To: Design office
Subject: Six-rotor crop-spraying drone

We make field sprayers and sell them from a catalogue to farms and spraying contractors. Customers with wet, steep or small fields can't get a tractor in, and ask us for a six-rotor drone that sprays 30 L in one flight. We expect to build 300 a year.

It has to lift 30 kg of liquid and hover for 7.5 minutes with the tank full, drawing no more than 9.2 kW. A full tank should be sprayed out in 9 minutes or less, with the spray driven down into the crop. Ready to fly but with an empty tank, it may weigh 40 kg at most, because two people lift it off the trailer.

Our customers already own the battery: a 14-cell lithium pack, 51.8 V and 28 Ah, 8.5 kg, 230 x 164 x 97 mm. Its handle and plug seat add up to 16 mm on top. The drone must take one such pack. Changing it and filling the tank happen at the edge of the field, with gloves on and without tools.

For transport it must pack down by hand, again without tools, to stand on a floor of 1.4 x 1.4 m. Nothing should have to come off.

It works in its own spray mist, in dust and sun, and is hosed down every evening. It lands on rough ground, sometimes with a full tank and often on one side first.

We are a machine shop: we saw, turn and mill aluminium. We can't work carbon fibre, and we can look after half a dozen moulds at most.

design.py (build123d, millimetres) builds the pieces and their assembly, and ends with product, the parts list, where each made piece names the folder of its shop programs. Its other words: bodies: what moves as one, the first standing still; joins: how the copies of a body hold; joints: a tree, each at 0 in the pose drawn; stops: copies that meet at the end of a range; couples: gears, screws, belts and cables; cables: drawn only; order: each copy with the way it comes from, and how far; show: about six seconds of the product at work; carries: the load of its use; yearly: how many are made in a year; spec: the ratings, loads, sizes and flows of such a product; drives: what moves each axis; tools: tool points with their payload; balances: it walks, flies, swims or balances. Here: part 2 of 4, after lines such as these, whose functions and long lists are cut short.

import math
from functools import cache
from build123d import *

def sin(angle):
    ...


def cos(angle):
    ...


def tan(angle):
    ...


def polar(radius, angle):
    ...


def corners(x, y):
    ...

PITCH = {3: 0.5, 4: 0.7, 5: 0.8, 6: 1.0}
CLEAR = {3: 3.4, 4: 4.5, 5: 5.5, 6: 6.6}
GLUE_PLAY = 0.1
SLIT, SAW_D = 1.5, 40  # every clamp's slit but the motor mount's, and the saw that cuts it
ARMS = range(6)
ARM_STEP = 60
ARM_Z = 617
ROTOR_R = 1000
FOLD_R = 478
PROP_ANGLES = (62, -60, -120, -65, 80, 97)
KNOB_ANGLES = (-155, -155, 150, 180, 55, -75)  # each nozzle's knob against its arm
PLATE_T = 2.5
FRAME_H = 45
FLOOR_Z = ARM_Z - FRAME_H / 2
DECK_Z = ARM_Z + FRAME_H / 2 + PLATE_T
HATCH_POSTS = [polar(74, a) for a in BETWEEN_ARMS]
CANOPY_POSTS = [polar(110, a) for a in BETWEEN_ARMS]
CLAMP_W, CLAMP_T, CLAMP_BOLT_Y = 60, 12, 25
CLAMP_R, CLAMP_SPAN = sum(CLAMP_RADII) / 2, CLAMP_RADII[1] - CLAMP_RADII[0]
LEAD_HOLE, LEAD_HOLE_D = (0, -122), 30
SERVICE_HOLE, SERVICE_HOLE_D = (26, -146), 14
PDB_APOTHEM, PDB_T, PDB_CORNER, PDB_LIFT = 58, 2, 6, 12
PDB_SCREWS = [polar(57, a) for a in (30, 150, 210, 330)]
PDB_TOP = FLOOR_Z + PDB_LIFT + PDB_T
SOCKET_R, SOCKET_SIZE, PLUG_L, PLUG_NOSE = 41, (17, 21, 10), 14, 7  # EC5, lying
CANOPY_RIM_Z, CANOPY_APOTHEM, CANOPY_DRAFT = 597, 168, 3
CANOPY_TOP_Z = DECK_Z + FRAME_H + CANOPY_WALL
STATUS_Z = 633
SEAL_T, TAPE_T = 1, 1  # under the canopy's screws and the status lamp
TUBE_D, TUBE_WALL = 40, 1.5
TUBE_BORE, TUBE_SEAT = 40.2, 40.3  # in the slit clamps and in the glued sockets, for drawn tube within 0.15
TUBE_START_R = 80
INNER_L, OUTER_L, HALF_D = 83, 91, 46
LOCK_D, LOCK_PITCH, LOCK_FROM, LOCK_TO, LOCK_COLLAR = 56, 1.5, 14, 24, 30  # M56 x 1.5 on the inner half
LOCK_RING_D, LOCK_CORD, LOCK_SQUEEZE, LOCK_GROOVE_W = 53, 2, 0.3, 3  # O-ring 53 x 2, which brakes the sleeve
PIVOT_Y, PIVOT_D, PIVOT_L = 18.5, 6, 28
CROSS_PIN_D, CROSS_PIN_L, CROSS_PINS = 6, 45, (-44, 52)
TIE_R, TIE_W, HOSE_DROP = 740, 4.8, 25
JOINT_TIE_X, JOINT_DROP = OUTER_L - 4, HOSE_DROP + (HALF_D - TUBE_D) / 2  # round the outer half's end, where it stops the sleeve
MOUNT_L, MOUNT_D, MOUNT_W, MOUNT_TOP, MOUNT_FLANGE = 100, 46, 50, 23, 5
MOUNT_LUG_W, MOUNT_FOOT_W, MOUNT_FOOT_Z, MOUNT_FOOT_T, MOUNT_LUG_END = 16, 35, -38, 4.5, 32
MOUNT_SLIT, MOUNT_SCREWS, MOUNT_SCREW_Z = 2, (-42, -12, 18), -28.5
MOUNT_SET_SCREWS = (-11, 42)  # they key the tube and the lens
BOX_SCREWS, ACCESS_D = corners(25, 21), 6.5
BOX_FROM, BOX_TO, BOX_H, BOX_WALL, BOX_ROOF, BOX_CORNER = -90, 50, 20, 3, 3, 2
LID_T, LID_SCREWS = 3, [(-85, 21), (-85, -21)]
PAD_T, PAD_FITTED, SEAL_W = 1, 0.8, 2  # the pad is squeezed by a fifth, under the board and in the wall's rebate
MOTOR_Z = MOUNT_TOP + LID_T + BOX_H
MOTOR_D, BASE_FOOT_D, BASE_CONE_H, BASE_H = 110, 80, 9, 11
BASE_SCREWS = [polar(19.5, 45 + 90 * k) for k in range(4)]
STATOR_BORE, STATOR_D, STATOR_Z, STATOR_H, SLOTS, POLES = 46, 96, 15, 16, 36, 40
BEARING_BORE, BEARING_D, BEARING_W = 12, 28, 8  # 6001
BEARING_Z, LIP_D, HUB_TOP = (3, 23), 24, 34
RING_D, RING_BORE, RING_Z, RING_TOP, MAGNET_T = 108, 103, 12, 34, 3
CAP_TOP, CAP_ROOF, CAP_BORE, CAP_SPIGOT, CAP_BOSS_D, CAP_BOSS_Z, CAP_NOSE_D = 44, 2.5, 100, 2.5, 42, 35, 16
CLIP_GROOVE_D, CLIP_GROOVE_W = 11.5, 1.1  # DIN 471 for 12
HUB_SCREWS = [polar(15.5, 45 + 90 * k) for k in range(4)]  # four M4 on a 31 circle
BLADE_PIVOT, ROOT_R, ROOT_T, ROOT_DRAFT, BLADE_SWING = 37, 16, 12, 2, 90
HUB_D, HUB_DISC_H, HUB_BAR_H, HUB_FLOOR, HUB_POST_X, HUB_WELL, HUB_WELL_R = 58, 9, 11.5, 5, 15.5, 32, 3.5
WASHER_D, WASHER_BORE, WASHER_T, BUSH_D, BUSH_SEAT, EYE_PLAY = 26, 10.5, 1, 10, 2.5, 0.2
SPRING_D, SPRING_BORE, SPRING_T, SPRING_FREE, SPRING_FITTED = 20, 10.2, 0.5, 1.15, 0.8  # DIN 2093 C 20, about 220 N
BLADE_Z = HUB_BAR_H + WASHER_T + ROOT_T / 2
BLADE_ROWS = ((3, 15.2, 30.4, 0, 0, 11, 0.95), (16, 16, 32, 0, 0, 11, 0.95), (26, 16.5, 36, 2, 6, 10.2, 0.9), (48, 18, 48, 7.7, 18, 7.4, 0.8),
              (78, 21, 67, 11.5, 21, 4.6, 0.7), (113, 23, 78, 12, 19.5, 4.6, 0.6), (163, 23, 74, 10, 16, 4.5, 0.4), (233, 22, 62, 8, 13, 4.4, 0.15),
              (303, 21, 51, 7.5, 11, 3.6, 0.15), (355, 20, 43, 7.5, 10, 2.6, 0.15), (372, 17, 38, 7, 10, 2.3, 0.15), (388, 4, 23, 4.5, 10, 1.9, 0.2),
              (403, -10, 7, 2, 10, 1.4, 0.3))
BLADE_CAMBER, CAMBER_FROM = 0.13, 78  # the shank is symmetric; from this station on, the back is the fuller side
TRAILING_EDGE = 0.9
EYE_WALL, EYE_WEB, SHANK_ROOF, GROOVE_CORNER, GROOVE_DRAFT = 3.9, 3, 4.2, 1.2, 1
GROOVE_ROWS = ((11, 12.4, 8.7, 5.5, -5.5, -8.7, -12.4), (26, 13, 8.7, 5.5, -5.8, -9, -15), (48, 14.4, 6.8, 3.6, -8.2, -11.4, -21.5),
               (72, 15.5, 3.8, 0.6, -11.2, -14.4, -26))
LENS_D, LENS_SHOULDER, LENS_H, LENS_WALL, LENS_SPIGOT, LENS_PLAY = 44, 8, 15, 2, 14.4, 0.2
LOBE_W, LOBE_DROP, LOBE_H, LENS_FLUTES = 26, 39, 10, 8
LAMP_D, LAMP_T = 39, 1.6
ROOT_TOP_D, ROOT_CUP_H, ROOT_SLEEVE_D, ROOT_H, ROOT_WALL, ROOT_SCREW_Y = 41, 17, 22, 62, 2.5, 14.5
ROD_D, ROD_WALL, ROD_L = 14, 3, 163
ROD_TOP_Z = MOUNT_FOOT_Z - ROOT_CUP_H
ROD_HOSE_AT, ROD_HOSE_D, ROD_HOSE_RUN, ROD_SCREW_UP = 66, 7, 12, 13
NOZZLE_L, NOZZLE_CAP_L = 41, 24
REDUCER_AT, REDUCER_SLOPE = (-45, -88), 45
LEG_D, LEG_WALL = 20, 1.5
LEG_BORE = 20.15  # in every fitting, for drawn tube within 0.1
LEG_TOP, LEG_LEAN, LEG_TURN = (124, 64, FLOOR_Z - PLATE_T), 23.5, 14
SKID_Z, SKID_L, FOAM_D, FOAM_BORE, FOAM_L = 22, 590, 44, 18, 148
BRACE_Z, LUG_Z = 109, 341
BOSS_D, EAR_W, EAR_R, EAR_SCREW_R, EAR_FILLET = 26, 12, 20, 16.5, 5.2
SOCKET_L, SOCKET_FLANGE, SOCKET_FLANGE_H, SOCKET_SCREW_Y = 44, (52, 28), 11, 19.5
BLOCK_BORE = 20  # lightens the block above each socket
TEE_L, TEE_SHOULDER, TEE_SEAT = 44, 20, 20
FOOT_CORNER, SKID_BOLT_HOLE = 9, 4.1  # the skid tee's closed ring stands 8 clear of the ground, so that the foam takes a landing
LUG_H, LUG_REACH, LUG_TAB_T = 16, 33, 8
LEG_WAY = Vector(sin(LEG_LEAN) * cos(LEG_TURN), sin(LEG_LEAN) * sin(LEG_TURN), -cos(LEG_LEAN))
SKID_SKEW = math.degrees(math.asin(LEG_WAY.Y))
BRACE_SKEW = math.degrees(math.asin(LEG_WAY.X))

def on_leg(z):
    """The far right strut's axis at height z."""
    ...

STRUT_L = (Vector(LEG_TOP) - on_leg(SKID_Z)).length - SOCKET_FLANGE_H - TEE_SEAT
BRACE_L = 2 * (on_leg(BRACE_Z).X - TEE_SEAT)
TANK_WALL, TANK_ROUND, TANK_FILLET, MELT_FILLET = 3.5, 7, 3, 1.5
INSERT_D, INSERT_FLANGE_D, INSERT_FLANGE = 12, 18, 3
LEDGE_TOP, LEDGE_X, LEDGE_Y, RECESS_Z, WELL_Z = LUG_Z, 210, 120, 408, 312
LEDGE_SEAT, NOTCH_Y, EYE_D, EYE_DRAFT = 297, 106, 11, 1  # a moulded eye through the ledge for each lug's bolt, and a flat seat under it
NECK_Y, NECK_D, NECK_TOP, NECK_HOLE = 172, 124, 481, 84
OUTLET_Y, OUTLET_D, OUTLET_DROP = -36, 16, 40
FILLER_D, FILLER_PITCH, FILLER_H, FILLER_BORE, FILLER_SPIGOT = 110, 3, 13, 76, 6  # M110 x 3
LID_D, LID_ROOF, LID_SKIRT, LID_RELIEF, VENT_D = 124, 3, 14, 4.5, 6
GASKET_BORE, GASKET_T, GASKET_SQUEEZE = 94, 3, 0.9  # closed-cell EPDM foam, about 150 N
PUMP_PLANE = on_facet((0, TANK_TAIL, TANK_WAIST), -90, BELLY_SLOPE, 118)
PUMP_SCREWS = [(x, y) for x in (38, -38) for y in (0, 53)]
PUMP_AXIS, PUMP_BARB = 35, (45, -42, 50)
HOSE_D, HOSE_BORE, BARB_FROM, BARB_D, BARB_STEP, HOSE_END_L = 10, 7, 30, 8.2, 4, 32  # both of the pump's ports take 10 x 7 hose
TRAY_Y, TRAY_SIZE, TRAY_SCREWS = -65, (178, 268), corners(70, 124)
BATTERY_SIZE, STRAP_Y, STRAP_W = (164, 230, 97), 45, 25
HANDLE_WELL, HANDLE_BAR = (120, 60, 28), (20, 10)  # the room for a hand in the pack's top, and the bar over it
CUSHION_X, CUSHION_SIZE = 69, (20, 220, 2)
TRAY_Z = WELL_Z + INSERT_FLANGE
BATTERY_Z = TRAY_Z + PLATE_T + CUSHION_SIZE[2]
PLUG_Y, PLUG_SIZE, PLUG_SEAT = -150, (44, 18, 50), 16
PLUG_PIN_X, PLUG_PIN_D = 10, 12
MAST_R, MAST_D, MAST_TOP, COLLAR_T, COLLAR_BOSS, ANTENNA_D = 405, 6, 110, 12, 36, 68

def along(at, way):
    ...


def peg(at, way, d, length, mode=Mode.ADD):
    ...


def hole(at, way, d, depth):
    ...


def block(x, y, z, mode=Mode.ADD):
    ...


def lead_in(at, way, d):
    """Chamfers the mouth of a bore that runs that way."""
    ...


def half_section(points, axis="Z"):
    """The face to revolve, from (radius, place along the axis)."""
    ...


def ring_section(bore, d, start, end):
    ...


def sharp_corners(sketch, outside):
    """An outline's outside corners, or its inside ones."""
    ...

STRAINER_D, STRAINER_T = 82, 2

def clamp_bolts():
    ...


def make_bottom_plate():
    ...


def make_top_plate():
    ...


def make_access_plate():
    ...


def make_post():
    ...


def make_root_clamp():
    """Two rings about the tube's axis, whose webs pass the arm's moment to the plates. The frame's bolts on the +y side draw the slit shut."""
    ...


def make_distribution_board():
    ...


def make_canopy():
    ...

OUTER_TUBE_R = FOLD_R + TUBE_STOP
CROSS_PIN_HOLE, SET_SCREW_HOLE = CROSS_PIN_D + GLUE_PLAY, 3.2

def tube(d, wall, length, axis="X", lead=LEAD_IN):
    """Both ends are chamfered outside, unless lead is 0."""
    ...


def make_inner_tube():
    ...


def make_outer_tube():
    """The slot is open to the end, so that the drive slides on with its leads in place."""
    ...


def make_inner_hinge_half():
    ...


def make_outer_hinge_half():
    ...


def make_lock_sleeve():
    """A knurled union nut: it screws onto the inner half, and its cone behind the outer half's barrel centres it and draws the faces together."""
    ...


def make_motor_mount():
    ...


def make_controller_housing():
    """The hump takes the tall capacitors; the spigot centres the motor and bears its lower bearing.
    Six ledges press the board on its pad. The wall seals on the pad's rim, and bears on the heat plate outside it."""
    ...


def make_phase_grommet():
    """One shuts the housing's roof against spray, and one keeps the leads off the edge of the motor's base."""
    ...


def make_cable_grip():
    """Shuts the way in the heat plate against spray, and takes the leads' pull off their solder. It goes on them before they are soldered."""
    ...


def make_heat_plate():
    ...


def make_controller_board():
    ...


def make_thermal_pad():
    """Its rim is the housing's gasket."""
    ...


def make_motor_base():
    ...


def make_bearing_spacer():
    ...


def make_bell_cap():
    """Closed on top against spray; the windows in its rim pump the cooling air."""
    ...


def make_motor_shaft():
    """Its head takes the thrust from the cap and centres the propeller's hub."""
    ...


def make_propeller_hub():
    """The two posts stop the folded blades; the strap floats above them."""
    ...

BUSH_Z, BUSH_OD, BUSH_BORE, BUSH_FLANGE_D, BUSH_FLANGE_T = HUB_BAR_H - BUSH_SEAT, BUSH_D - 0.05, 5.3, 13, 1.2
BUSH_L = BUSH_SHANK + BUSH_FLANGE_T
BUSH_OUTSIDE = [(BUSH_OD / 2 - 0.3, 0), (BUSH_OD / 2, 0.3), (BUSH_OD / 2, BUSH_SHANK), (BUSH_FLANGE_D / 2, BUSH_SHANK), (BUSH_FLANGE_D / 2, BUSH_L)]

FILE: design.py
def make_pivot_bush():
    """Takes the blade's pull in shear, in the hub and in the strap. Its bolt seats it hard, and its flange loads the disc spring."""
    with BuildPart() as bush:
        revolve(half_section([(BUSH_BORE / 2, 0), *BUSH_OUTSIDE, (BUSH_BORE / 2, BUSH_L)]))
    return bush.part


def blade_row(x):
    """The blade's sizes at x, on curves through the rows that never overshoot them."""
    rates = [[(v - u) / (b[0] - a[0]) for u, v in zip(a, b)] for a, b in zip(BLADE_ROWS, BLADE_ROWS[1:])]
    slopes = [rates[0], *([2 * p * q / (p + q) if p * q > 0 else 0 for p, q in zip(a, b)] for a, b in zip(rates, rates[1:])), rates[-1]]
    k = min(sum(row[0] <= x for row in BLADE_ROWS[1:]), len(rates) - 1)
    step = BLADE_ROWS[k + 1][0] - BLADE_ROWS[k][0]
    t = (x - BLADE_ROWS[k][0]) / step
    return [(1 + 2 * t) * (1 - t) ** 2 * a + t * (1 - t) ** 2 * step * p + t * t * (3 - 2 * t) * b + t * t * (t - 1) * step * q
            for a, b, p, q in zip(BLADE_ROWS[k], BLADE_ROWS[k + 1], slopes[k], slopes[k + 1])]


BLADE_STATIONS = [blade_row(BLADE_ROWS[0][0] + (BLADE_ROWS[-1][0] - BLADE_ROWS[0][0]) * sin(2.5 * k) ** 2) for k in (0, *range(2, 37))]


def chord_line(row, share, hand):
    """The point at that share of the chord behind the leading edge."""
    x, lead, chord, rise, twist, *_ = row
    return Vector(x, hand * (lead - share * chord), rise - share * chord * tan(twist))


def blade_side(row, hand, side):
    """The back (1) or the flatter underside (-1) of a section, from the leading edge to the blunt trailing edge."""
    rise, edge = row[5] * (side * 2 / 3 + BLADE_CAMBER * min(1, (row[0] / CAMBER_FROM) ** 2)), side * TRAILING_EDGE / 2
    return Edge.make_bezier(*(chord_line(row, share, hand) + Vector(0, 0, z) for share, z in ((0, 0), (0, rise), (row[6], rise - edge / 3), (1, edge))))


def aerofoil(row, hand):
    back, under = blade_side(row, hand, 1), blade_side(row, hand, -1)
    return Wire([back, Edge.make_line(back @ 1, under @ 1), under])


def under_roof(row, hand):
    """All of a section that lies more than a wall under the back."""
    roof = Pos(0, 0, -SHANK_ROOF) * blade_side(row, hand, 1)
    nose, tail = roof @ 0, roof @ 1
    return Wire([roof, *Wire.make_polygon([tail, (tail.X, tail.Y, -2 * ROOT_T), (nose.X, nose.Y, -2 * ROOT_T), nose], close=False).edges()])


EYE_BORE = BUSH_D + EYE_PLAY
INNER_LOOP_R = EYE_BORE / 2 + EYE_WALL


def eye_groove():
    with BuildSketch() as groove:
        Circle(ROOT_R - EYE_WALL)
        Circle(INNER_LOOP_R, mode=Mode.SUBTRACT)
        Rectangle(ROOT_R, 2 * GROOVE_ROWS[0][2], align=(Align.MIN, Align.CENTER), mode=Mode.SUBTRACT)
        fillet(sharp_corners(groove.sketch_local, True), GROOVE_CORNER / 2)
    return groove.sketch


def shank_grooves(hand):
    with BuildSketch() as grooves:
        for k in (1, 3, 5):
            front, back = ([(row[0], hand * row[edge]) for row in GROOVE_ROWS] for edge in (k, k + 1))
            Polygon(*(back + front[::-1])[::hand], align=None)
        Rectangle(2 * GROOVE_ROWS[0][0], 2 * GROOVE_ROWS[0][3])
        Circle(INNER_LOOP_R, mode=Mode.SUBTRACT)
        split(bisect_by=Plane.YZ)
        fillet(grooves.vertices().filter_by(lambda v: v.X < ROOT_R or v.X > GROOVE_ROWS[-2][0] + 1), GROOVE_CORNER)
    return grooves.sketch


@cache
def blade(hand):
    """880 across, 410 pitch at three quarters of the radius. The origin is the middle of the pivot; hand 1 turns anticlockwise seen from above.

    At 4,400 rpm it pulls with 5.2 kN: 25 MPa in the eye and the shank, and 93 at the bore's side, half of what the plastic bears.
    1 N m twists it by 3.6 degrees, and it flutters from about 5,200 rpm.
    """
    h, r = ROOT_T / 2, ROOT_R - ROOT_T / 2 * tan(ROOT_DRAFT)
    foil = Solid.make_loft([aerofoil(row, hand) for row in BLADE_STATIONS])
    shank = Solid.make_loft([under_roof(row, hand) for row in BLADE_STATIONS if row[0] < CAMBER_FROM])
    with BuildPart() as cores:
        extrude(Plane.XY.offset(-ROOT_T) * shank_grooves(hand), 2 * ROOT_T, taper=GROOVE_DRAFT)
        add(shank, mode=Mode.INTERSECT, clean=False)
    with BuildPart() as part:
        add(foil)
        revolve(Rot(0, 0, 180) * half_section([(0, -h), (r, -h), (ROOT_R, 0), (r, h), (0, h)]), clean=False)
        add(cores.part, mode=Mode.SUBTRACT, clean=False)
        for side in (1, -1):
            extrude(Plane((0, 0, side * h), x_dir=(1, 0, 0), z_dir=(0, 0, -side)) * eye_groove(), h - EYE_WEB / 2, taper=GROOVE_DRAFT, mode=Mode.SUBTRACT, clean=False)
        Hole(EYE_BORE / 2)
    return part.part


def make_blade_ccw():
    return blade(1)


def make_blade_cw():
    return blade(-1)


# Lamp, drop rod

@cache
def lens_form(wall=0.0):
    """The lens's dome from its seat outward along z, without the lobe; or the room inside it."""
    r = LENS_D / 2 if not wall else (TUBE_BORE - LENS_PLAY) / 2 - wall
    with BuildPart() as form:
        with BuildSketch(Plane.XZ) as dome:
            with BuildLine():
                shoulder = LENS_SHOULDER - wall / 4
                side = Polyline((0, LENS_H - wall), (0, 0), (r, 0), (r - shoulder * tan(2), shoulder))
                TangentArc(side @ 0, side @ 1, tangent=(1, 0))
            make_face()
            fillet(dome.vertices().sort_by(Axis.Y)[-2], 6 - wall)
        revolve(axis=Axis.Z)
    return form.part


def lobe(wall=0.0):
    top = LENS_D / 2 - 12
    with BuildPart() as form:
        with BuildSketch():
            with Locations((0, -(top + LOBE_DROP - wall) / 2)):
                RectangleRounded(LOBE_W - 2 * wall, LOBE_DROP - wall - top, 7 - wall)
        extrude(amount=LOBE_H - wall, taper=3)
        fillet(form.edges().group_by(Axis.Z)[-1], 3.5 - wall)
        if wall:
            add(Solid.make_cone(TUBE_D / 2 + 0.2, TUBE_D / 2 + 0.4, LOBE_H), mode=Mode.SUBTRACT)
    return form.part


LENS_SCREW_Z = MOUNT_SET_SCREWS[1] - MOUNT_L / 2


@cache
def moulded_lens():
    r = (TUBE_BORE - LENS_PLAY) / 2
    with BuildPart() as lens:
        add(lens_form())
        add(lobe())
        add(lens_form(LENS_WALL), mode=Mode.SUBTRACT)
        add(lobe(LENS_WALL), mode=Mode.SUBTRACT)
        lean = LENS_SPIGOT * tan(0.6)
        revolve(half_section([(r - LENS_WALL, 0), (r, 0), (r - lean, -LENS_SPIGOT), (r - LENS_WALL + lean, -LENS_SPIGOT)]))
        with BuildSketch():
            with PolarLocations(LENS_D / 2 - 2, LENS_FLUTES - 1, start_angle=-45, angular_range=270, endpoint=True):
                RectangleRounded(4.4, 2.4, 0.8)
        extrude(amount=LOBE_H, taper=2)
    return lens.part


def make_lamp_lens():
    with BuildPart() as lens:
        add(moulded_lens())
        hole((-LENS_D, 0, LENS_SCREW_Z), (1, 0, 0), SET_SCREW_HOLE, 2 * LENS_D)
    return lens.part


def make_lamp_board():
    with BuildPart() as board:
        peg((0, 0, 0), (0, 0, 1), LAMP_D, LAMP_T)
    return board.part


@cache
def moulded_root():
    """The origin is on its top face; the cup is cored out from above, and a cross of ribs braces its floor."""
    top, foot, sleeve = ROOT_TOP_D / 2, ROOT_TOP_D / 2 - ROOT_CUP_H * tan(6), ROOT_SLEEVE_D / 2
    with BuildPart() as root:
        revolve(half_section([(0, 0), (top, 0), (foot, -ROOT_CUP_H), (sleeve, -ROOT_CUP_H),
                              (sleeve - (ROOT_H - ROOT_CUP_H) * tan(1), -ROOT_H), (0, -ROOT_H)]))
        with BuildSketch() as pockets:
            Circle(top - ROOT_WALL)
            with PolarLocations(0, 2, angular_range=180):
                Rectangle(2, ROOT_TOP_D, mode=Mode.SUBTRACT)
            with Locations((0, ROOT_SCREW_Y + 2), (0, -ROOT_SCREW_Y - 2)):
                SlotOverall(11, 7, rotation=90, mode=Mode.SUBTRACT)
            Circle(top - ROOT_WALL - 1.2, mode=Mode.INTERSECT)
        extrude(pockets.sketch, ROOT_CUP_H - ROOT_WALL, dir=(0, 0, -1), taper=2, mode=Mode.SUBTRACT)
        for y, d, start, depth in ((0, ROD_D - 0.9, -ROOT_CUP_H, ROOT_H - ROOT_CUP_H), *((side * ROOT_SCREW_Y, 3.2, 0, ROOT_CUP_H) for side in (1, -1))):
            add(Solid.make_cone(d / 2, d / 2 + depth * tan(0.55), depth, along((0, y, start), (0, 0, -1))), mode=Mode.SUBTRACT)
    return root.part


def make_rod_root():
    with BuildPart() as root:
        add(moulded_root())
        hole((0, 0, -ROOT_CUP_H), (0, 0, -1), ROD_D + GLUE_PLAY, ROOT_H)
    return root.part


def make_drop_rod():
    """The origin is its lower end; the hose enters on the -x side and runs down inside it."""
    with BuildPart() as rod:
        tube(ROD_D, ROD_WALL, ROD_L, "Z", lead=0)
        with BuildSketch(Plane((0, 0, ROD_L - ROD_HOSE_AT), x_dir=(0, 0, 1), z_dir=(-1, 0, 0))):
            SlotCenterToCenter(ROD_HOSE_RUN, ROD_HOSE_D)
        extrude(amount=ROD_D, mode=Mode.SUBTRACT)
        hole((0, 0, ROD_SCREW_UP), (0, -1, 0), 3, ROD_D)
    return rod.part


# Landing gear: slit rings whose ear one M3 screw draws shut; the skids are bolted through closed rings

def eared_ring(d=BOSS_D, reach=EAR_R, neck=0.0, neck_w=BOSS_D):
    """A ring's outside with its ear toward +x, and a neck so far toward -x."""
    with BuildSketch() as outline:
        Circle(d / 2)
        with Locations((reach / 2, 0)):
            Rectangle(reach, EAR_W)
        if neck:
            with Locations((-neck / 2, 0)):
                Rectangle(neck, neck_w)
        fillet(sharp_corners(outline.sketch_local, False), EAR_FILLET)
    return outline.sketch


def saw_centre(bore):
    """How far from a ring's axis the saw's centre runs."""
    return (bore + SAW_D) / 2 - 3


def slit_and_screw(plane, start, screw_at, bore=LEG_BORE, screw_r=EAR_SCREW_R):
    """Saws the slit from start out along a ring's bore, and drills for the screw; plane has z on the bore and x on the ear."""
    run = 3 * TEE_L
    side = Plane(plane.from_local_coords((saw_centre(bore), 0, start + run / 2)), x_dir=plane.z_dir, z_dir=plane.y_dir)
    with BuildSketch() as cut:
        SlotCenterToCenter(run, SAW_D)
    extrude(side * cut.sketch, SLIT / 2, both=True, mode=Mode.SUBTRACT)
    at = plane.from_local_coords((screw_r, 0, screw_at))
    hole(at, (0, 1, 0), CLEAR[3], EAR_W / 2 + 1)
    hole(at, (0, -1, 0), 3, EAR_W / 2 + 1)


SOCKET_SLIT, SOCKET_SCREW_AT, TEE_SLIT, TEE_SCREW_AT = 29, 36, 37, 37


def make_leg_socket():
    """z runs down the strut from the frame's underside; its top is cut at the strut's lean."""
    with BuildPart() as socket:
        with BuildSketch(Plane.XY.offset(-SOCKET_FLANGE_H)):
            SlotOverall(*SOCKET_FLANGE, rotation=90)
        extrude(amount=2 * SOCKET_FLANGE_H)
        extrude(Plane.XY.offset(SOCKET_FLANGE_H) * eared_ring(), SOCKET_L - SOCKET_FLANGE_H)
        up = Vector(sin(LEG_LEAN), 0, -cos(LEG_LEAN))
        split(bisect_by=along((0, 0, 0), up), keep=Keep.BOTTOM)
        hole((0, 0, SOCKET_FLANGE_H), (0, 0, 1), LEG_BORE, SOCKET_L)
        lead_in((0, 0, SOCKET_L), (0, 0, -1), LEG_BORE)
        slit_and_screw(Plane.XY, SOCKET_SLIT, SOCKET_SCREW_AT)
        for y in (SOCKET_SCREW_Y, -SOCKET_SCREW_Y):
            hole((0, y, 0), -up, 5, 2 * SOCKET_FLANGE_H)
    return socket.part


def make_leg_block():
    """Stands between the plates above a leg's socket, and carries the leg's moment into both."""
    with BuildPart() as part:
        with BuildSketch():
            SlotOverall(*SOCKET_FLANGE, rotation=90)
        extrude(amount=FRAME_H)
        with Locations((0, SOCKET_SCREW_Y), (0, -SOCKET_SCREW_Y)):
            Hole(CLEAR[5] / 2)
        Hole(BLOCK_BORE / 2)
    return part.part


def cross_plane(skew):
    """z along the tube that passes through a fitting, x away from the fitting's branch (+z)."""
    return Plane((0, 0, 0), x_dir=(sin(skew), 0, -cos(skew)), z_dir=(cos(skew), 0, sin(skew)))


TEE_BACK = BOSS_D / 2


def closed_ring():
    """Flat on both sides, for the skid's bolt and its nut."""
    with BuildSketch() as outline:
        with Locations((BOSS_D / 2 - TEE_L, 0)):
            RectangleRounded(2 * TEE_L, BOSS_D, FOOT_CORNER)
    return outline.sketch


def tee(skew, closed):
    """The branch runs along z; the through tube lies skew degrees off x."""
    cross = cross_plane(skew)
    with BuildPart() as part:
        extrude(cross * (closed_ring() if closed else eared_ring(neck=2 * TEE_L)), 2 * TEE_L, both=True)
        block((-TEE_BACK, EAR_R), (-BOSS_D, BOSS_D), (-TEE_L, TEE_SHOULDER), Mode.INTERSECT)
        extrude(Plane.XY.offset(TEE_SHOULDER) * eared_ring(), TEE_L - TEE_SHOULDER)
        hole(cross.origin - cross.z_dir * TEE_L, cross.z_dir, LEG_BORE, 2 * TEE_L)
        hole((0, 0, TEE_SEAT), (0, 0, 1), LEG_BORE, TEE_L)
        lead_in((0, 0, TEE_L), (0, 0, -1), LEG_BORE)
        if closed:
            hole((0, -BOSS_D, 0), (0, 1, 0), SKID_BOLT_HOLE, 2 * BOSS_D)
        else:
            slit_and_screw(cross, -TEE_L, 0)
        slit_and_screw(Plane.XY, TEE_SLIT, TEE_SCREW_AT)
    return part.part


def make_skid_tee():
    return tee(SKID_SKEW, True)


def make_brace_tee():
    return tee(BRACE_SKEW, False)


LUG_PLANE = Plane((0, 0, 0), x_dir=(cos(LEG_LEAN), 0, sin(LEG_LEAN)), z_dir=(-sin(LEG_LEAN), 0, cos(LEG_LEAN)))
LUG_END, LUG_STEP, LUG_CHAMFER = LUG_REACH + 7, 25, 5
LUG_SCREW_AT = (LUG_H / 2 - EAR_SCREW_R * sin(LEG_LEAN)) / cos(LEG_LEAN)
LUG_KEY = (-LUG_H / 2 * tan(LEG_LEAN), BOSS_D / 2, LUG_H / 2)  # a set screw keys the lug to its strut, where bending doesn't stress the tube
STRUT_KEY_AT = (LEG_TOP[2] - LUG_Z - LUG_KEY[2]) / cos(LEG_LEAN) - SOCKET_FLANGE_H
SKID_BOLTS = [SKID_L / 2 + side * on_leg(SKID_Z).Y for side in (1, -1)]


def make_tank_lug():
    """The origin is on the strut's axis, in the face that lies on the tank; the tab points to -x."""
    with BuildPart() as lug:
        extrude(LUG_PLANE * eared_ring(neck=2 * LUG_END), 2 * LUG_END, both=True)
        block((-LUG_END, LUG_END), (-BOSS_D, BOSS_D), (0, LUG_H), Mode.INTERSECT)
        block((-LUG_END, -LUG_STEP), (-BOSS_D, BOSS_D), (LUG_TAB_T, LUG_H), Mode.SUBTRACT)
        chamfer(lug.edges().filter_by(Axis.Z).group_by(Axis.X)[0], LUG_CHAMFER)
        hole(-LUG_PLANE.z_dir * LUG_END, LUG_PLANE.z_dir, LEG_BORE, 2 * LUG_END)
        hole((-LUG_REACH, 0, 0), (0, 0, 1), 6, LUG_H)
        hole(LUG_KEY, (0, -1, 0), 3, BOSS_D / 2)
        slit_and_screw(LUG_PLANE, -LUG_END, LUG_SCREW_AT)
    return lug.part


def make_strut():
    with BuildPart() as strut:
        tube(LEG_D, LEG_WALL, STRUT_L, "Z")
        hole((0, 0, STRUT_KEY_AT), (0, -1, 0), SET_SCREW_HOLE, LEG_D)
    return strut.part


def make_skid():
    with BuildPart() as skid:
        tube(LEG_D, LEG_WALL, SKID_L, "Z")
        for z in SKID_BOLTS:
            hole((0, -LEG_D, z), (0, 1, 0), SKID_BOLT_HOLE, 2 * LEG_D)
    return skid.part


def make_cross_brace():
    with BuildPart() as brace:
        tube(LEG_D, LEG_WALL, BRACE_L, "Z")
    return brace.part


def make_skid_sleeve():
    with BuildPart() as sleeve:
        tube(FOAM_D, (FOAM_D - FOAM_BORE) / 2, FOAM_L, "Z", lead=0)
    return sleeve.part


COLLAR_D, COLLAR_EAR, COLLAR_SCREW_R, MAST_SEAT = HALF_D + 5, 34.5, 31, 9
COLLAR_PLANE = Plane((-COLLAR_T / 2, 0, 0), x_dir=(0, 0, -1), z_dir=(1, 0, 0))


def collar_outline():
    return eared_ring(COLLAR_D, COLLAR_EAR, COLLAR_BOSS, EAR_W)


def make_mast_collar():
    with BuildPart() as collar:
        extrude(COLLAR_PLANE * collar_outline(), COLLAR_T)
        hole((-COLLAR_T, 0, 0), (1, 0, 0), HALF_D, 2 * COLLAR_T)
        hole((0, 0, COLLAR_BOSS), (0, 0, -1), MAST_D + GLUE_PLAY, MAST_SEAT)
        slit_and_screw(COLLAR_PLANE, -COLLAR_T, COLLAR_T / 2, HALF_D, COLLAR_SCREW_R)
    return collar.part


MAST_L = MAST_TOP - COLLAR_BOSS + MAST_SEAT


def make_mast():
    with BuildPart() as mast:
        peg((0, 0, 0), (0, 0, 1), MAST_D, MAST_L)
    return mast.part


# Bought parts

GRIP = 0.04  # a plug's or a pipe's oversize in its seat
HEADS = {"ISO4762": {3: (5.5, 3), 4: (7, 4), 5: (8.5, 5), 6: (10, 6)}, "ISO7380": {3: (5.7, 1.65), 4: (7.6, 2.2), 5: (9.5, 2.75)}}
KEYS = {"ISO4762": {3: 2.5, 4: 3, 5: 4, 6: 5}, "ISO7380": {3: 2, 4: 2.5, 5: 3}, "ISO4026": {3: 1.5}}


def make_screw(standard, m, length):
    d, h = HEADS[standard][m] if standard in HEADS else (m, 0)
    key, tip = KEYS[standard][m], 0.6 * PITCH[m]
    head = {"ISO4762": [(d / 2, 0), (d / 2, 0.9 * h), (0.45 * d, h)], "ISO4026": [],
            "ISO7380": [(d / 2, 0), (d / 2, 0.15 * h), (0.42 * d, 0.55 * h), (0.62 * key, h)]}[standard]
    with BuildPart() as screw:
        revolve(half_section([(0, -length), (m / 2 - tip, -length), (m / 2, tip - length), (m / 2, 0), *head, (0, h)]))
        with BuildSketch(Plane.XY.offset(h)):
            RegularPolygon(key / 2, 6, major_radius=False)
        extrude(amount=-(0.55 * h or 2), mode=Mode.SUBTRACT)
    return screw.part


def make_lock_nut():
    with BuildPart() as nut:
        with BuildSketch():
            RegularPolygon(3.5, 6, major_radius=False)
        extrude(amount=3.2)
        peg((0, 0, 0), (0, 0, 1), 6.4, 5)
        Hole(2)
    return nut.part


def make_dowel(d, length):
    with BuildPart() as pin:
        peg((0, 0, 0), (0, 0, 1), d, length)
        chamfer(pin.edges().filter_by(GeomType.CIRCLE), d / 10)
    return pin.part


def make_hinge_pin():
    """A coiled spring pin, as fitted. It springs against the tongue's eye, and leaves the arm's bending to the sleeve."""
    r = (PIVOT_D + GRIP) / 2
    return turned([(1.8, 0), (r - 0.2, 0), (r, 1.4), (r, PIVOT_L - 1.4), (r - 0.2, PIVOT_L), (1.8, PIVOT_L)])


def make_lock_ring():
    with BuildPart() as ring:
        Torus((LOCK_RING_D + LOCK_CORD) / 2, LOCK_CORD / 2)
    return ring.part


def turned(points):
    with BuildPart() as part:
        revolve(half_section(points))
    return part.part


def make_ring(bore, d, length):
    return turned(ring_section(bore, d, 0, length))


def make_case(length, width, height, corner=3):
    with BuildPart() as case:
        with BuildSketch():
            RectangleRounded(length, width, corner)
        extrude(amount=height)
        chamfer(case.edges().group_by(Axis.Z)[-1], 1)
    return case.part


def make_stator():
    with BuildPart() as stator:
        with BuildSketch(Plane.XY.offset(STATOR_Z)):
            Circle(STATOR_D / 2)
            with PolarLocations(STATOR_D / 2, SLOTS, start_angle=180 / SLOTS):
                Rectangle(5, 1.6, mode=Mode.SUBTRACT)
            Circle(STATOR_BORE / 2, mode=Mode.SUBTRACT)
        extrude(amount=STATOR_H)
        with PolarLocations(37, SLOTS):
            with Locations((0, 0, STATOR_Z + STATOR_H / 2)):
                Box(15, 4.6, STATOR_H + 6)
    return stator.part


def make_magnet_ring():
    with BuildPart() as ring:
        revolve(half_section(ring_section(RING_BORE, RING_D, RING_Z, RING_TOP)))
        with BuildSketch(Plane.XY.offset(STATOR_Z)):
            with PolarLocations(RING_BORE / 2 - MAGNET_T / 2 + 0.25, POLES):
                Rectangle(MAGNET_T + 0.5, 6.4)
        extrude(amount=STATOR_H)
    return ring.part


def make_circlip():
    with BuildPart() as clip:
        with BuildSketch():
            with Locations((-0.4, 0)):
                Circle(7.4)
            with Locations((7.2, 0)):
                RectangleRounded(3.8, 7.4, 1.4)
            Circle(CLIP_GROOVE_D / 2, mode=Mode.SUBTRACT)
            with Locations((7, 0)):
                Rectangle(6, 1, mode=Mode.SUBTRACT)
        extrude(amount=1)
    return clip.part


def make_disc_spring():
    """At its free height: the bush's flange presses it down."""
    return turned([(SPRING_D / 2, 0), (SPRING_D / 2, SPRING_T), (SPRING_BORE / 2, SPRING_FREE), (SPRING_BORE / 2, SPRING_FREE - SPRING_T)])


NOZZLE_SHANK, NOZZLE_GROOVE_R, NOZZLE_KNOB_Z = ROD_D - 2 * ROD_WALL - 0.1, 3.1, -22


def make_nozzle_body():
    """The origin is the shoulder under the rod; the anti-drip valve's knob points to +x."""
    r = NOZZLE_SHANK / 2
    with BuildPart() as body:
        revolve(half_section([(1.5, 30), (2.4, 30), (2.4, 21), (r, 21), (r, ROD_SCREW_UP + 2), (NOZZLE_GROOVE_R, ROD_SCREW_UP + 2), (NOZZLE_GROOVE_R, ROD_SCREW_UP - 2),
                              (r, ROD_SCREW_UP - 2), (r, 0), (10, 0), (10, -2.5), (7.5, -3), (7.5, -9), (11, -15), (11, -27), (8, -33), (9.5, -37),
                              (9.5, -NOZZLE_L), (7.5, -NOZZLE_L), (7.5, -NOZZLE_L - 14), (1.5, -NOZZLE_L - 14)]))
        with Locations((0, 0, NOZZLE_KNOB_Z)):
            add(Solid.revolve(half_section([(0, 5), (9, 5), (9, 13), (14.5, 14), (14.5, 25), (12, 27), (8, 27), (8, 37), (6, 39), (0, 39)], "X"), 360, Axis.X))
        with BuildSketch(Plane.YZ.offset(15).shift_origin((15, 0, NOZZLE_KNOB_Z))):
            with PolarLocations(14.5, 6):
                Rectangle(4, 3)
        extrude(amount=10)
    return body.part


def make_nozzle_cap():
    with BuildPart() as cap:
        revolve(half_section([(7.5, 0), (13, 0), (13, -15), (10, -20), (8, -NOZZLE_CAP_L), (5.5, -NOZZLE_CAP_L), (5.5, -17), (7.5, -17)]))
        for side in (1, -1):
            block(sorted((side * 11, side * 18)), (-1.5, 1.5), (-20, -3))
    return cap.part


def make_nozzle_tip():
    """Its cone of spray is round, so the body may face any way."""
    return turned([(1.5, -14), (7.4, -14), (7.4, -17), (5.4, -17), (5.4, -27), (4, -28), (2, -28), (0.5, -26.5), (0.5, -25), (1.5, -24)])


def make_push_fitting(ports):
    """Push-in hose fitting; each port is its direction, its length and the hose's diameter."""
    with BuildPart() as fitting:
        Sphere(5.5)
        for way, length, d in ports:
            add(Solid.revolve(half_section([(0, 0), (5, 0), (d / 2 + 3.5, 6), (d / 2 + 3.5, length - 4), (d / 2 + 2, length - 4), (d / 2 + 2, length - 2),
                                            (d / 2 + 3.5, length - 2), (d / 2 + 3.5, length), (0, length)]), 360, Axis.Z).moved(Location(along((0, 0, 0), way))))
        for way, length, d in ports:
            hole(Vector(way).normalized() * (length - 10), way, d, 10)
            hole(Vector(way).normalized() * -1, way, 4, length)
    return fitting.part


def make_tie(tube_d, hose_d, drop):
    """Round a tube along x, and round the hose or fitting that lies so far under its axis."""
    with BuildPart() as tie:
        with BuildSketch(Plane.YZ):
            for grow, mode in ((1.2, Mode.ADD), (0, Mode.SUBTRACT)):
                Circle(tube_d / 2 + grow, mode=mode)
                with Locations((0, -drop)):
                    Circle(hose_d / 2 + grow, mode=mode)
        extrude(amount=TIE_W / 2, both=True)
        block((-3.5, 3.5), (-3, 3), (-drop - hose_d / 2 - 5, -drop - hose_d / 2 - 0.6))
    return tie.part


INSERT_THREAD = 8
EYE_L, EYE_WASHER_T = LEDGE_TOP - LEDGE_SEAT, 1.6


def make_insert():
    """Closed at its inner end, and welded to the tank all round."""
    r, flange = INSERT_D / 2, INSERT_FLANGE_D / 2
    return turned([(2.5, INSERT_FLANGE), (flange, INSERT_FLANGE), (flange, 0), (r, 0), (r, -TANK_WALL), (r - 1, -11), (0, -11), (0, -INSERT_THREAD), (2.5, -INSERT_THREAD)])


def make_knob_screw():
    with BuildPart() as screw:
        revolve(half_section([(0, -8), (2.5, -8), (2.5, 0), (7, 0), (7, 6), (5.5, 8), (0, 8)]))
    return screw.part


def make_strainer():
    r = FILLER_BORE / 2
    return turned([(r - 2, 0), (r + 2.5, 0), (r + 2.5, -STRAINER_T), (r - 0.5, -STRAINER_T), (r - 6, -70), (0, -70), (0, -69), (r - 7, -69)])


def make_breather():
    return turned([(1, -LID_ROOF - 2), (VENT_D / 2 + 0.2, -LID_ROOF - 2), (VENT_D / 2 + 0.2, 0), (8, 0), (7, 2), (1, 2)])


OUTLET_REACH, METER_PORT, HOSE_SEAT = 26, 30, 12


def make_outlet():
    """Spin-welded into the sump; the origin is on the tank's underside."""
    with BuildPart() as outlet:
        revolve(half_section([(0, TANK_WALL), (OUTLET_D / 2, TANK_WALL), (OUTLET_D / 2, 0), (16, 0), (16, -10), (9, -12), (9, -OUTLET_DROP - 9), (0, -OUTLET_DROP - 9)]))
        peg((0, 0, -OUTLET_DROP), (1, 0, 0), 17, OUTLET_REACH)
        hole((0, 0, -OUTLET_DROP - 4), (0, 0, 1), 9, 2 * OUTLET_DROP)
        hole((0, 0, -OUTLET_DROP), (1, 0, 0), HOSE_D - 2, OUTLET_REACH)
        hole((OUTLET_REACH - HOSE_SEAT, 0, -OUTLET_DROP), (1, 0, 0), HOSE_D, HOSE_SEAT)
    return outlet.part


def make_flow_meter():
    with BuildPart() as meter:
        peg((0, -12, -6), (0, 1, 0), 36, 24)
        peg((-METER_PORT, 0, 0), (1, 0, 0), 15, 2 * METER_PORT)
        block((-9, 9), (-8, 8), (0, 24))
        for x, z in corners(13, 13):
            peg((x, -13, z - 6), (0, 1, 0), 6, 25.5)
        hole((-METER_PORT, 0, 0), (1, 0, 0), 6, 2 * METER_PORT)
        for side in (1, -1):
            hole((side * METER_PORT, 0, 0), (-side, 0, 0), HOSE_D - GRIP, HOSE_SEAT)
    return meter.part


def make_pump():
    """x across, y down the tank's slope, z away from the tank; the origin is between the upper screws."""
    tip, stem = PUMP_BARB[0], HOSE_BORE / 2
    ridges = [at for z in (tip - 2 * BARB_STEP, tip - BARB_STEP) for at in ((stem, z), (BARB_D / 2, z))]
    barb = [(0, 0), (6, 0), (6, BARB_FROM), (stem, BARB_FROM), *ridges, (stem - 0.3, tip), (0, tip)]
    with BuildPart() as pump:
        peg((0, -10, PUMP_AXIS), (0, 1, 0), 58, 78)
        peg((0, 68, PUMP_AXIS), (0, 1, 0), 22, 5)
        with BuildSketch(Plane.XY.offset(9)):
            with Locations((0, -30)):
                RectangleRounded(54, 46, 9)
        extrude(amount=54)
        block((-16, 16), (-82, -50), (26, 56))
        block((-30, 30), (-4, 58), (0, 9))
        for side in (1, -1):
            block(sorted((side * 28, side * 46)), (-8, 61), (0, 4))
            add(along((0, *PUMP_BARB[1:]), (side, 0, 0)) * Solid.revolve(half_section(barb), 360, Axis.Z))
            peg((side * 8, -44, 62), (0, 1, 0), 9, 26)
        with BuildSketch(Plane.XY.offset(63)):
            with Locations((0, -19)):
                SlotOverall(30, 14)
        extrude(amount=5)
        for at in ((0, -48, 63), (21, -36, 63), (-21, -36, 63), (21, -13, 63), (-21, -13, 63), (0, -70, 56)):
            peg(at, (0, 0, 1), 6, 2)
        for x, y in PUMP_SCREWS:
            hole((x, y, 0), (0, 0, 1), CLEAR[5], 4)
        for side in (1, -1):
            hole((side * 10, PUMP_BARB[1], PUMP_BARB[2]), (side, 0, 0), 5, PUMP_BARB[0])
        hole((0, 0, PUMP_AXIS), (0, 1, 0), 38, 54)
        hole((0, -28, PUMP_AXIS), (0, 1, 0), 20, 12)
        hole((0, -16, PUMP_AXIS), (0, 1, 0), 6.05, 89)
    return pump.part


def make_hose_clip():
    """Its ear is pinched shut behind the barb's ridges."""
    with BuildPart() as clip:
        with BuildSketch():
            Circle(HOSE_D / 2 + 0.4)
            with Locations((0, HOSE_D / 2 + 1)):
                Rectangle(4, 3.5)
            Circle(HOSE_D / 2 - 0.3, mode=Mode.SUBTRACT)
        extrude(amount=6)
    return clip.part


def make_pump_armature():
    with BuildPart() as armature:
        peg((0, -27, PUMP_AXIS), (0, 1, 0), 6, 100)
        peg((0, 0.1, PUMP_AXIS), (0, 1, 0), 36, 53.8)
        peg((1.5, -27, PUMP_AXIS), (0, 1, 0), 14, 10)
    return armature.part


def make_battery():
    length, width, height = BATTERY_SIZE
    with BuildPart() as battery:
        with BuildSketch():
            RectangleRounded(length, width, 8)
        extrude(amount=height)
        fillet(battery.edges().group_by(Axis.Z)[-1], 4)
        with BuildSketch(Plane.XY.offset(height)):
            RectangleRounded(*HANDLE_WELL[:2], 8)
        extrude(amount=-HANDLE_WELL[2], mode=Mode.SUBTRACT)
        with BuildSketch(Plane.YZ):
            with Locations((0, height + HANDLE_BAR[1] / 2 - 1)):
                RectangleRounded(*HANDLE_BAR, 3)
        extrude(amount=HANDLE_WELL[0] / 2 + 12, both=True)
        y, (w, t, _) = PLUG_Y - TRAY_Y, PLUG_SIZE
        block((-w / 2, w / 2), (y - t / 2, y + t / 2), (height, height + PLUG_SEAT))
        for x in (-PLUG_PIN_X, PLUG_PIN_X):
            hole((x, y, height + PLUG_SEAT), (0, 0, -1), PLUG_PIN_D, 12)
    return battery.part


def make_battery_plug():
    with BuildPart() as plug:
        add(make_case(*PLUG_SIZE))
        for x in (-PLUG_PIN_X, PLUG_PIN_X):
            peg((x, 0, 0), (0, 0, -1), PLUG_PIN_D + GRIP, 11)
    return plug.part


def make_battery_cushion():
    with BuildPart() as cushion:
        Box(*CUSHION_SIZE, align=(Align.CENTER, Align.CENTER, Align.MIN))
    return cushion.part


STRAP_THICK = 1.2

def make_battery_strap():
    width, height = BATTERY_SIZE[0], BATTERY_SIZE[2] + BATTERY_Z - TRAY_Z
    with BuildPart() as strap:
        with BuildSketch(Plane.XZ):
            with Locations((0, height / 2)):
                RectangleRounded(width + 2 * STRAP_THICK, height + 2 * STRAP_THICK, 2)
                Rectangle(width, height, mode=Mode.SUBTRACT)
        extrude(amount=STRAP_W / 2, both=True)
    return strap.part


def plug_section(less=0.0):
    """Across the plug. One side is rounder, as a key."""
    _, width, height = SOCKET_SIZE
    with BuildSketch() as section:
        with Locations((0, height / 2)):
            Rectangle(width - less, height - less)
        fillet(section.vertices().group_by(Axis.X)[0], 1)
        fillet(section.vertices().group_by(Axis.X)[-1], 4 - less / 2)
    return section.sketch


def make_motor_socket():
    """The mouth faces +x."""
    length = SOCKET_SIZE[0]
    with BuildPart() as socket:
        extrude(Plane.YZ * plug_section(), length)
        extrude(Plane.YZ.offset(length) * plug_section(2), -PLUG_NOSE, mode=Mode.SUBTRACT)
    return socket.part


def make_motor_plug():
    """Small enough to be drawn through the hinge, under the cross pins."""
    mouth = Plane.YZ.offset(SOCKET_SIZE[0])
    with BuildPart() as plug:
        extrude(mouth * plug_section(), PLUG_L)
        extrude(mouth * plug_section(2 - GRIP), -PLUG_NOSE)
    return plug.part


def make_grommet(d, bore):
    return turned([(bore / 2, -1.5), (d / 2 + 2, -1.5), (d / 2 + 2, 0), (d / 2, 0), (d / 2, PLATE_T), (d / 2 + 2, PLATE_T),
                   (d / 2 + 2, PLATE_T + 1.5), (bore / 2, PLATE_T + 1.5)])


def make_pump_regulator():
    with BuildPart() as regulator:
        add(make_case(47, 34, 24, 2))
        block((-33, 33), (-6, 6), (0, 2))
    return regulator.part


STATUS_SIZE = (21, 23)


def make_lamp_tape():
    with BuildPart() as tape:
        with BuildSketch():
            RectangleRounded(*STATUS_SIZE, 5)
        extrude(amount=TAPE_T)
    return tape.part


def make_status_lamp():
    with BuildPart() as lamp:
        add(make_case(*STATUS_SIZE, 8, 5))
        peg((0, 0, 8), (0, 0, 1), 6, 1.5)
        peg((0, 0, 4), (-1, 0, 0), 6, 19)
    return lamp.part


def make_antenna():
    r = ANTENNA_D / 2
    with BuildPart() as antenna:
        revolve(half_section([(0, 0), (r, 0), (r, 14), (0, 15)]))
        fillet(antenna.edges().filter_by(GeomType.CIRCLE), 6)
        peg((0, 0, 0), (0, 0, -1), 40, 2)
        peg((0, 0, 0), (0, 0, -1), 10, 9)
        hole((0, 0, 0), (0, 0, -1), MAST_D + GLUE_PLAY, 9)
    return antenna.part


def make_skid_plug():
    r, bore = LEG_D / 2, LEG_D / 2 - LEG_WALL
    ribs = [at for z in (-3, -6, -9) for at in ((bore - 0.5, z), (bore + 0.3, z), (bore + 0.3, z - 0.6), (bore - 0.5, z - 2))]
    return turned([(0, 1.5), (r - 1, 1.5), (r, 0), (bore - 0.5, 0), *ribs, (bore - 0.5, -12), (r - 3.5, -12), (r - 3.5, -1), (0, -1)])


# Where the copies stand

def facing(at, way):
    return Location(along(at, way))


DOWN = (0, 0, -1)
ARM = [Pos(0, 0, ARM_Z) * Rot(0, 0, ARM_STEP * k) for k in ARMS]
FOLD = [arm * Pos(FOLD_R, 0, 0) for arm in ARM]
MOUNT = [arm * Pos(ROTOR_R, 0, 0) for arm in ARM]
BOX = [mount * Pos(0, 0, MOUNT_TOP + LID_T) for mount in MOUNT]
MOTOR = [mount * Pos(0, 0, MOTOR_Z) for mount in MOUNT]
BELL = [motor * Rot(0, 0, angle) for motor, angle in zip(MOTOR, PROP_ANGLES)]
HUB = [bell * Pos(0, 0, CAP_TOP) for bell in BELL]
PIVOTS = [[hub * Rot(0, 0, turn) * Pos(BLADE_PIVOT, 0, 0) for turn in (0, 180)] for hub in HUB]
LENS = [mount * Location(Plane((MOUNT_L / 2, 0, 0), x_dir=(0, 1, 0), z_dir=(1, 0, 0))) for mount in MOUNT]
ROD = [mount * Pos(0, 0, ROD_TOP_Z - ROD_L) for mount in MOUNT]
NOZZLE = [rod * Rot(0, 0, angle) for rod, angle in zip(ROD, KNOB_ANGLES)]
NOZZLE_CAP = [nozzle * Pos(0, 0, -NOZZLE_L) * Rot(0, 0, 90) for nozzle in NOZZLE]
REDUCER_WAY, REDUCER_L = Vector(cos(REDUCER_SLOPE), 0, -sin(REDUCER_SLOPE)), 19
LEGS = corners(1, 1)  # far right, far left, near left, near right


def mirrored(v, leg):
    return Vector(v.X * leg[0], v.Y * leg[1], v.Z)


def fitting_place(at, branch, through):
    """A fitting whose z is its branch, and whose x leans toward the tube that passes through."""
    branch, through = Vector(branch), Vector(through)
    return Location(Plane(at, x_dir=through - branch * through.dot(branch), z_dir=branch))


STRUT_WAYS = [mirrored(LEG_WAY, leg) for leg in LEGS]
OUTWARD = [mirrored(Vector(*polar(1, LEG_TURN)), leg) for leg in LEGS]
SOCKETS = [fitting_place(mirrored(Vector(LEG_TOP), leg), way, out) for leg, way, out in zip(LEGS, STRUT_WAYS, OUTWARD)]
LEG_BLOCKS = [Location(Plane((x * LEG_TOP[0], y * LEG_TOP[1], FLOOR_Z), x_dir=out, z_dir=(0, 0, 1))) for (x, y), out in zip(LEGS, OUTWARD)]
SKID_TEES = [fitting_place(mirrored(on_leg(SKID_Z), leg), -way, (0, -leg[1], 0)) for leg, way in zip(LEGS, STRUT_WAYS)]
BRACE_TEES = [fitting_place(mirrored(on_leg(BRACE_Z), leg), (-leg[0], 0, 0), -way) for leg, way in zip(LEGS[:2], STRUT_WAYS)]
LUGS = [Location(Plane(mirrored(on_leg(LUG_Z), leg), x_dir=out, z_dir=(0, 0, 1))) for leg, out in zip(LEGS, OUTWARD)]
SKID_X = on_leg(SKID_Z).X
SKIDS = [fitting_place((x * SKID_X, -SKID_L / 2, SKID_Z), (0, 1, 0), mirrored(LEG_WAY, (x, 1))) for x in (1, -1)]
COLLAR = ARM[3] * Pos(MAST_R, 0, 0)
FILLER = Pos(0, NECK_Y, NECK_TOP)
FILLER_CAP = FILLER * Pos(0, 0, FILLER_H + GASKET_T - GASKET_SQUEEZE)
PUMP = Location(PUMP_PLANE.offset(INSERT_FLANGE))
BARBS = [PUMP * facing((side * BARB_FROM, *PUMP_BARB[1:]), (side, 0, 0)) for side in (1, -1)]  # delivery, suction
METER_AT = (BARBS[1] * Pos(0, 0, HOSE_END_L - HOSE_SEAT + METER_PORT)).position  # pushed onto the suction hose, clear of the stubble
TRAY = Pos(0, TRAY_Y, TRAY_Z)
PLUG_Z = BATTERY_Z + BATTERY_SIZE[2] + PLUG_SEAT
STATUS = Location(Plane((0, -CANOPY_APOTHEM + (STATUS_Z - CANOPY_RIM_Z) * tan(CANOPY_DRAFT), STATUS_Z), x_dir=(1, 0, 0),
                        z_dir=(0, -cos(CANOPY_DRAFT), sin(CANOPY_DRAFT))).offset(TAPE_T))
AVIONICS = {"controller": (0, -4, 46, 70, 22), "power": (-47, 0, 30, 52, 14), "receiver": (47, 0, 30, 48, 14)}  # x, y and size
REGULATOR_Y = 125
PORT_D, SPLITTER_PORT, PORT_TIE, MANIFOLD_Z = 15, 22, 12, 505
PORT_OFFSET = (LEG_D + PORT_D) / 2 + 0.1
SPLITTER_AT = Vector(-258, on_leg(BRACE_Z).Y - PORT_OFFSET, BRACE_Z)


def by_leg(k, z, offset, turn=0):
    """So far off strut k's axis at height z, outward or turned round it; z runs up the strut."""
    return fitting_place(mirrored(on_leg(z), LEGS[k]), -STRUT_WAYS[k], OUTWARD[k]) * Rot(0, 0, turn) * Pos(offset, 0, 0)


MANIFOLDS = [by_leg(k, MANIFOLD_Z, PORT_OFFSET) for k in (0, 1)]
MANIFOLD_WAYS = [Vector(way).normalized() for way in ((1, -3, 1), (1, 0, 1), (1, 3, 1))]
COUPLERS = [by_leg(0, 455, PORT_OFFSET), by_leg(1, 400, PORT_OFFSET, -135)]
ROUND_STRUT = Location(Plane((0, 0, 0), x_dir=(0, 0, 1), z_dir=(-1, 0, 0)))
FITTING_TIES = [*(place * Pos(-PORT_OFFSET, 0, -PORT_TIE) * ROUND_STRUT for place in MANIFOLDS + COUPLERS),
                Location(Plane(SPLITTER_AT + Vector(PORT_TIE, PORT_OFFSET, 0), x_dir=(1, 0, 0), z_dir=(0, 1, 0)))]
TIED_HOSE_D, LEG_TIE_Z, BRACE_TIES = 8.4, 235, (-180, 90)
TIED_OFFSET = (LEG_D + TIED_HOSE_D) / 2
LEG_TIES = [*(by_leg(k, LEG_TIE_Z, 0) * ROUND_STRUT for k in (0, 1)), *(Pos(x, on_leg(BRACE_Z).Y, BRACE_Z) * Rot(-45, 0, 0) for x in BRACE_TIES)]


def ear_screw(place, plane, z, screw_r=EAR_SCREW_R):
    return place * facing(plane.from_local_coords((screw_r, 0, z)) + Vector(0, EAR_W / 2, 0), (0, 1, 0))


def case(name):
    x, y, *size = AVIONICS[name]
    return Pos(x, y, DECK_Z) * make_case(*size)


def copies(piece, places):
    return [place * piece for place in places]


def each(places, spots):
    return [place * spot for place in places for spot in spots]


if __name__ == "__main__":
    pivots = [pivot for pair in PIVOTS for pivot in pair]
    skid_ends = [facing((x * SKID_X, y * SKID_L / 2, SKID_Z), (0, y, 0)) for x, y in LEGS]
    m3x6, m3x8, m3x12 = (make_screw("ISO7380", 3, length) for length in (6, 8, 12))
    m5x10, ear, set_screw = make_screw("ISO7380", 5, 10), make_screw("ISO4762", 3, 12), make_screw("ISO4026", 3, 5)
    assembly = Compound(children=[
        Pos(0, 0, FLOOR_Z - PLATE_T) * make_bottom_plate(),  # Bottom plate-1
        Pos(0, 0, DECK_Z - PLATE_T) * make_top_plate(),  # Top plate-1
        Pos(0, 0, DECK_Z - PLATE_T) * make_access_plate(),  # Access plate-1
        Pos(0, 0, CANOPY_RIM_Z) * make_canopy(),  # Canopy-1
        *copies(make_post(), [Pos(x, y, FLOOR_Z) for x, y in HATCH_POSTS] + [Pos(x, y, DECK_Z) for x, y in CANOPY_POSTS]),  # Post
        *copies(m3x8, [facing((x, y, FLOOR_Z - PLATE_T), DOWN) for x, y in HATCH_POSTS] + [facing((x, y, DECK_Z - PLATE_T), DOWN) for x, y in CANOPY_POSTS]),  # Post screw
        *copies(m3x8, [Pos(x, y, DECK_Z) for x, y in HATCH_POSTS] + [Pos(x, y, CANOPY_TOP_Z + SEAL_T) for x, y in CANOPY_POSTS]),  # Cover screw
        *copies(make_ring(3, 8, SEAL_T), [Pos(x, y, CANOPY_TOP_Z) for x, y in CANOPY_POSTS]),  # Sealing washer
        *copies(make_root_clamp(), each(ARM, [Pos(CLAMP_R, 0, 0)])),  # Root clamp
        *copies(make_screw("ISO4762", 4, 60), [facing((x, y, FLOOR_Z - PLATE_T), DOWN) for x, y in clamp_bolts()]),  # Clamp bolt
        *copies(make_lock_nut(), [Pos(x, y, DECK_Z) for x, y in clamp_bolts()]),  # Clamp nut
        *copies(m3x12, each(ARM, [facing((CLAMP_R, -CLAMP_W / 2, 0), (0, -1, 0))])),  # Retaining screw
        Pos(0, 0, PDB_TOP - PDB_T) * make_distribution_board(),  # Distribution board-1
        *copies(make_ring(3, 6, PDB_LIFT), [Pos(x, y, FLOOR_Z) for x, y in PDB_SCREWS]),  # Board post
        *copies(m3x8, [facing((x, y, FLOOR_Z - PLATE_T), DOWN) for x, y in PDB_SCREWS] + [Pos(x, y, PDB_TOP) for x, y in PDB_SCREWS]),  # Board screw
        *copies(make_motor_socket(), [arm * Pos(SOCKET_R, 0, PDB_TOP - ARM_Z) for arm in ARM]),  # Motor socket
        *copies(make_motor_plug(), [arm * Pos(SOCKET_R, 0, PDB_TOP - ARM_Z) for arm in ARM]),  # Motor plug
        Pos(*LEAD_HOLE, FLOOR_Z - PLATE_T) * make_grommet(LEAD_HOLE_D, LEAD_HOLE_D - 3),  # Lead grommet-1
        Pos(*SERVICE_HOLE, FLOOR_Z - PLATE_T) * make_grommet(SERVICE_HOLE_D, SERVICE_HOLE_D - 3),  # Service grommet-1
        Pos(0, REGULATOR_Y, FLOOR_Z) * make_pump_regulator(),  # Pump regulator-1
        case("controller"),  # Flight controller-1
        case("power"),  # Power module-1
        case("receiver"),  # Receiver-1
        STATUS * Pos(0, 0, -TAPE_T) * make_lamp_tape(),  # Lamp tape-1
        STATUS * make_status_lamp(),  # Status lamp-1
        COLLAR * make_mast_collar(),  # Mast collar-1
        COLLAR * Pos(0, 0, COLLAR_BOSS - MAST_SEAT) * make_mast(),  # Mast-1
        COLLAR * Pos(0, 0, MAST_TOP) * make_antenna(),  # Antenna-1

        *copies(make_inner_tube(), [arm * Pos(TUBE_START_R, 0, 0) for arm in ARM]),  # Inner tube
        *copies(make_inner_hinge_half(), FOLD),  # Inner hinge half
        *copies(make_outer_hinge_half(), FOLD),  # Outer hinge half
        *copies(make_lock_sleeve(), FOLD),  # Lock sleeve
        *copies(make_lock_ring(), each(FOLD, [facing((-LOCK_TO - LOCK_GROOVE_W / 2, 0, 0), (1, 0, 0))])),  # Lock ring
        *copies(make_hinge_pin(), each(FOLD, [Pos(0, PIVOT_Y, -PIVOT_L / 2)])),  # Hinge pin
        *copies(make_dowel(CROSS_PIN_D, CROSS_PIN_L), each(FOLD, [facing((x, -CROSS_PIN_L / 2, 0), (0, 1, 0)) for x in CROSS_PINS])),  # Cross pin
        *copies(make_outer_tube(), [arm * Pos(OUTER_TUBE_R, 0, 0) for arm in ARM]),  # Outer tube
        *copies(make_tie(TUBE_D, TIED_HOSE_D, HOSE_DROP), each(ARM, [Pos(TIE_R, 0, 0)])),  # Hose tie
        *copies(make_tie(HALF_D, TIED_HOSE_D, JOINT_DROP), each(FOLD, [Pos(JOINT_TIE_X, 0, 0)])),  # Joint tie

        *copies(make_motor_mount(), MOUNT),  # Motor mount
        *copies(make_screw("ISO4762", 4, 16), each(MOUNT, [facing((x, MOUNT_LUG_W / 2, MOUNT_SCREW_Z), (0, 1, 0)) for x in MOUNT_SCREWS])),  # Mount screw
        *copies(set_screw, each(MOUNT, [facing((x, s * MOUNT_D / 2, 0), (0, s, 0)) for x in MOUNT_SET_SCREWS for s in (1, -1)])),  # Set screw
        *copies(make_screw("ISO4762", 3, 14), each(MOUNT, [facing((x, y, MOUNT_TOP - MOUNT_FLANGE), DOWN) for x, y in BOX_SCREWS])),  # Housing screw
        *copies(make_heat_plate(), each(MOUNT, [Pos(0, 0, MOUNT_TOP)])),  # Heat plate
        *copies(m3x8, each(MOUNT, [facing((x, y, MOUNT_TOP), DOWN) for x, y in LID_SCREWS])),  # Heat plate screw
        *copies(make_cable_grip(), each(MOUNT, [Pos(0, 0, MOUNT_TOP)])),  # Cable grip
        *copies(make_thermal_pad(), BOX),  # Thermal pad
        *copies(make_controller_board(), each(BOX, [Pos(0, 0, PAD_FITTED)])),  # Controller board
        *copies(make_controller_housing(), BOX),  # Controller housing
        *copies(make_phase_grommet(), each(BOX, [Pos(0, 0, z - BOX_ROOF) for z in (BOX_H, BOX_H + BASE_H)])),  # Phase grommet
        *copies(make_screw("ISO7380", 4, 10), each(MOTOR, [facing((x, y, -BOX_ROOF), DOWN) for x, y in BASE_SCREWS])),  # Base screw
        *copies(make_motor_base(), MOTOR),  # Motor base
        *copies(make_stator(), MOTOR),  # Stator
        *copies(make_ring(17.3, BEARING_D, BEARING_W), each(MOTOR, [Pos(0, 0, z) for z in BEARING_Z])),  # Bearing outer ring
        *copies(make_ring(BEARING_BORE, 17.1, BEARING_W), each(MOTOR, [Pos(0, 0, z) for z in BEARING_Z])),  # Bearing inner ring
        *copies(make_bearing_spacer(), each(MOTOR, [Pos(0, 0, BEARING_Z[0] + BEARING_W)])),  # Bearing spacer
        *copies(make_motor_shaft(), BELL),  # Motor shaft
        *copies(make_circlip(), each(BELL, [Pos(0, 0, BEARING_Z[0] - 1.05)])),  # Circlip
        *copies(make_magnet_ring(), BELL),  # Magnet ring
        *copies(make_bell_cap(), BELL),  # Bell cap
        *copies(make_propeller_hub(), HUB),  # Propeller hub
        *copies(make_screw("ISO4762", 4, 12), each(HUB, [Pos(x, y, HUB_FLOOR) for x, y in HUB_SCREWS])),  # Hub screw
        *copies(make_blade_cw(), each([p for pair in PIVOTS[0::2] for p in pair], [Pos(0, 0, BLADE_Z)])),  # Blade CW
        *copies(make_blade_ccw(), each([p for pair in PIVOTS[1::2] for p in pair], [Pos(0, 0, BLADE_Z)])),  # Blade CCW
        *copies(make_pivot_bush(), each(pivots, [Pos(0, 0, BUSH_Z)])),  # Pivot bush
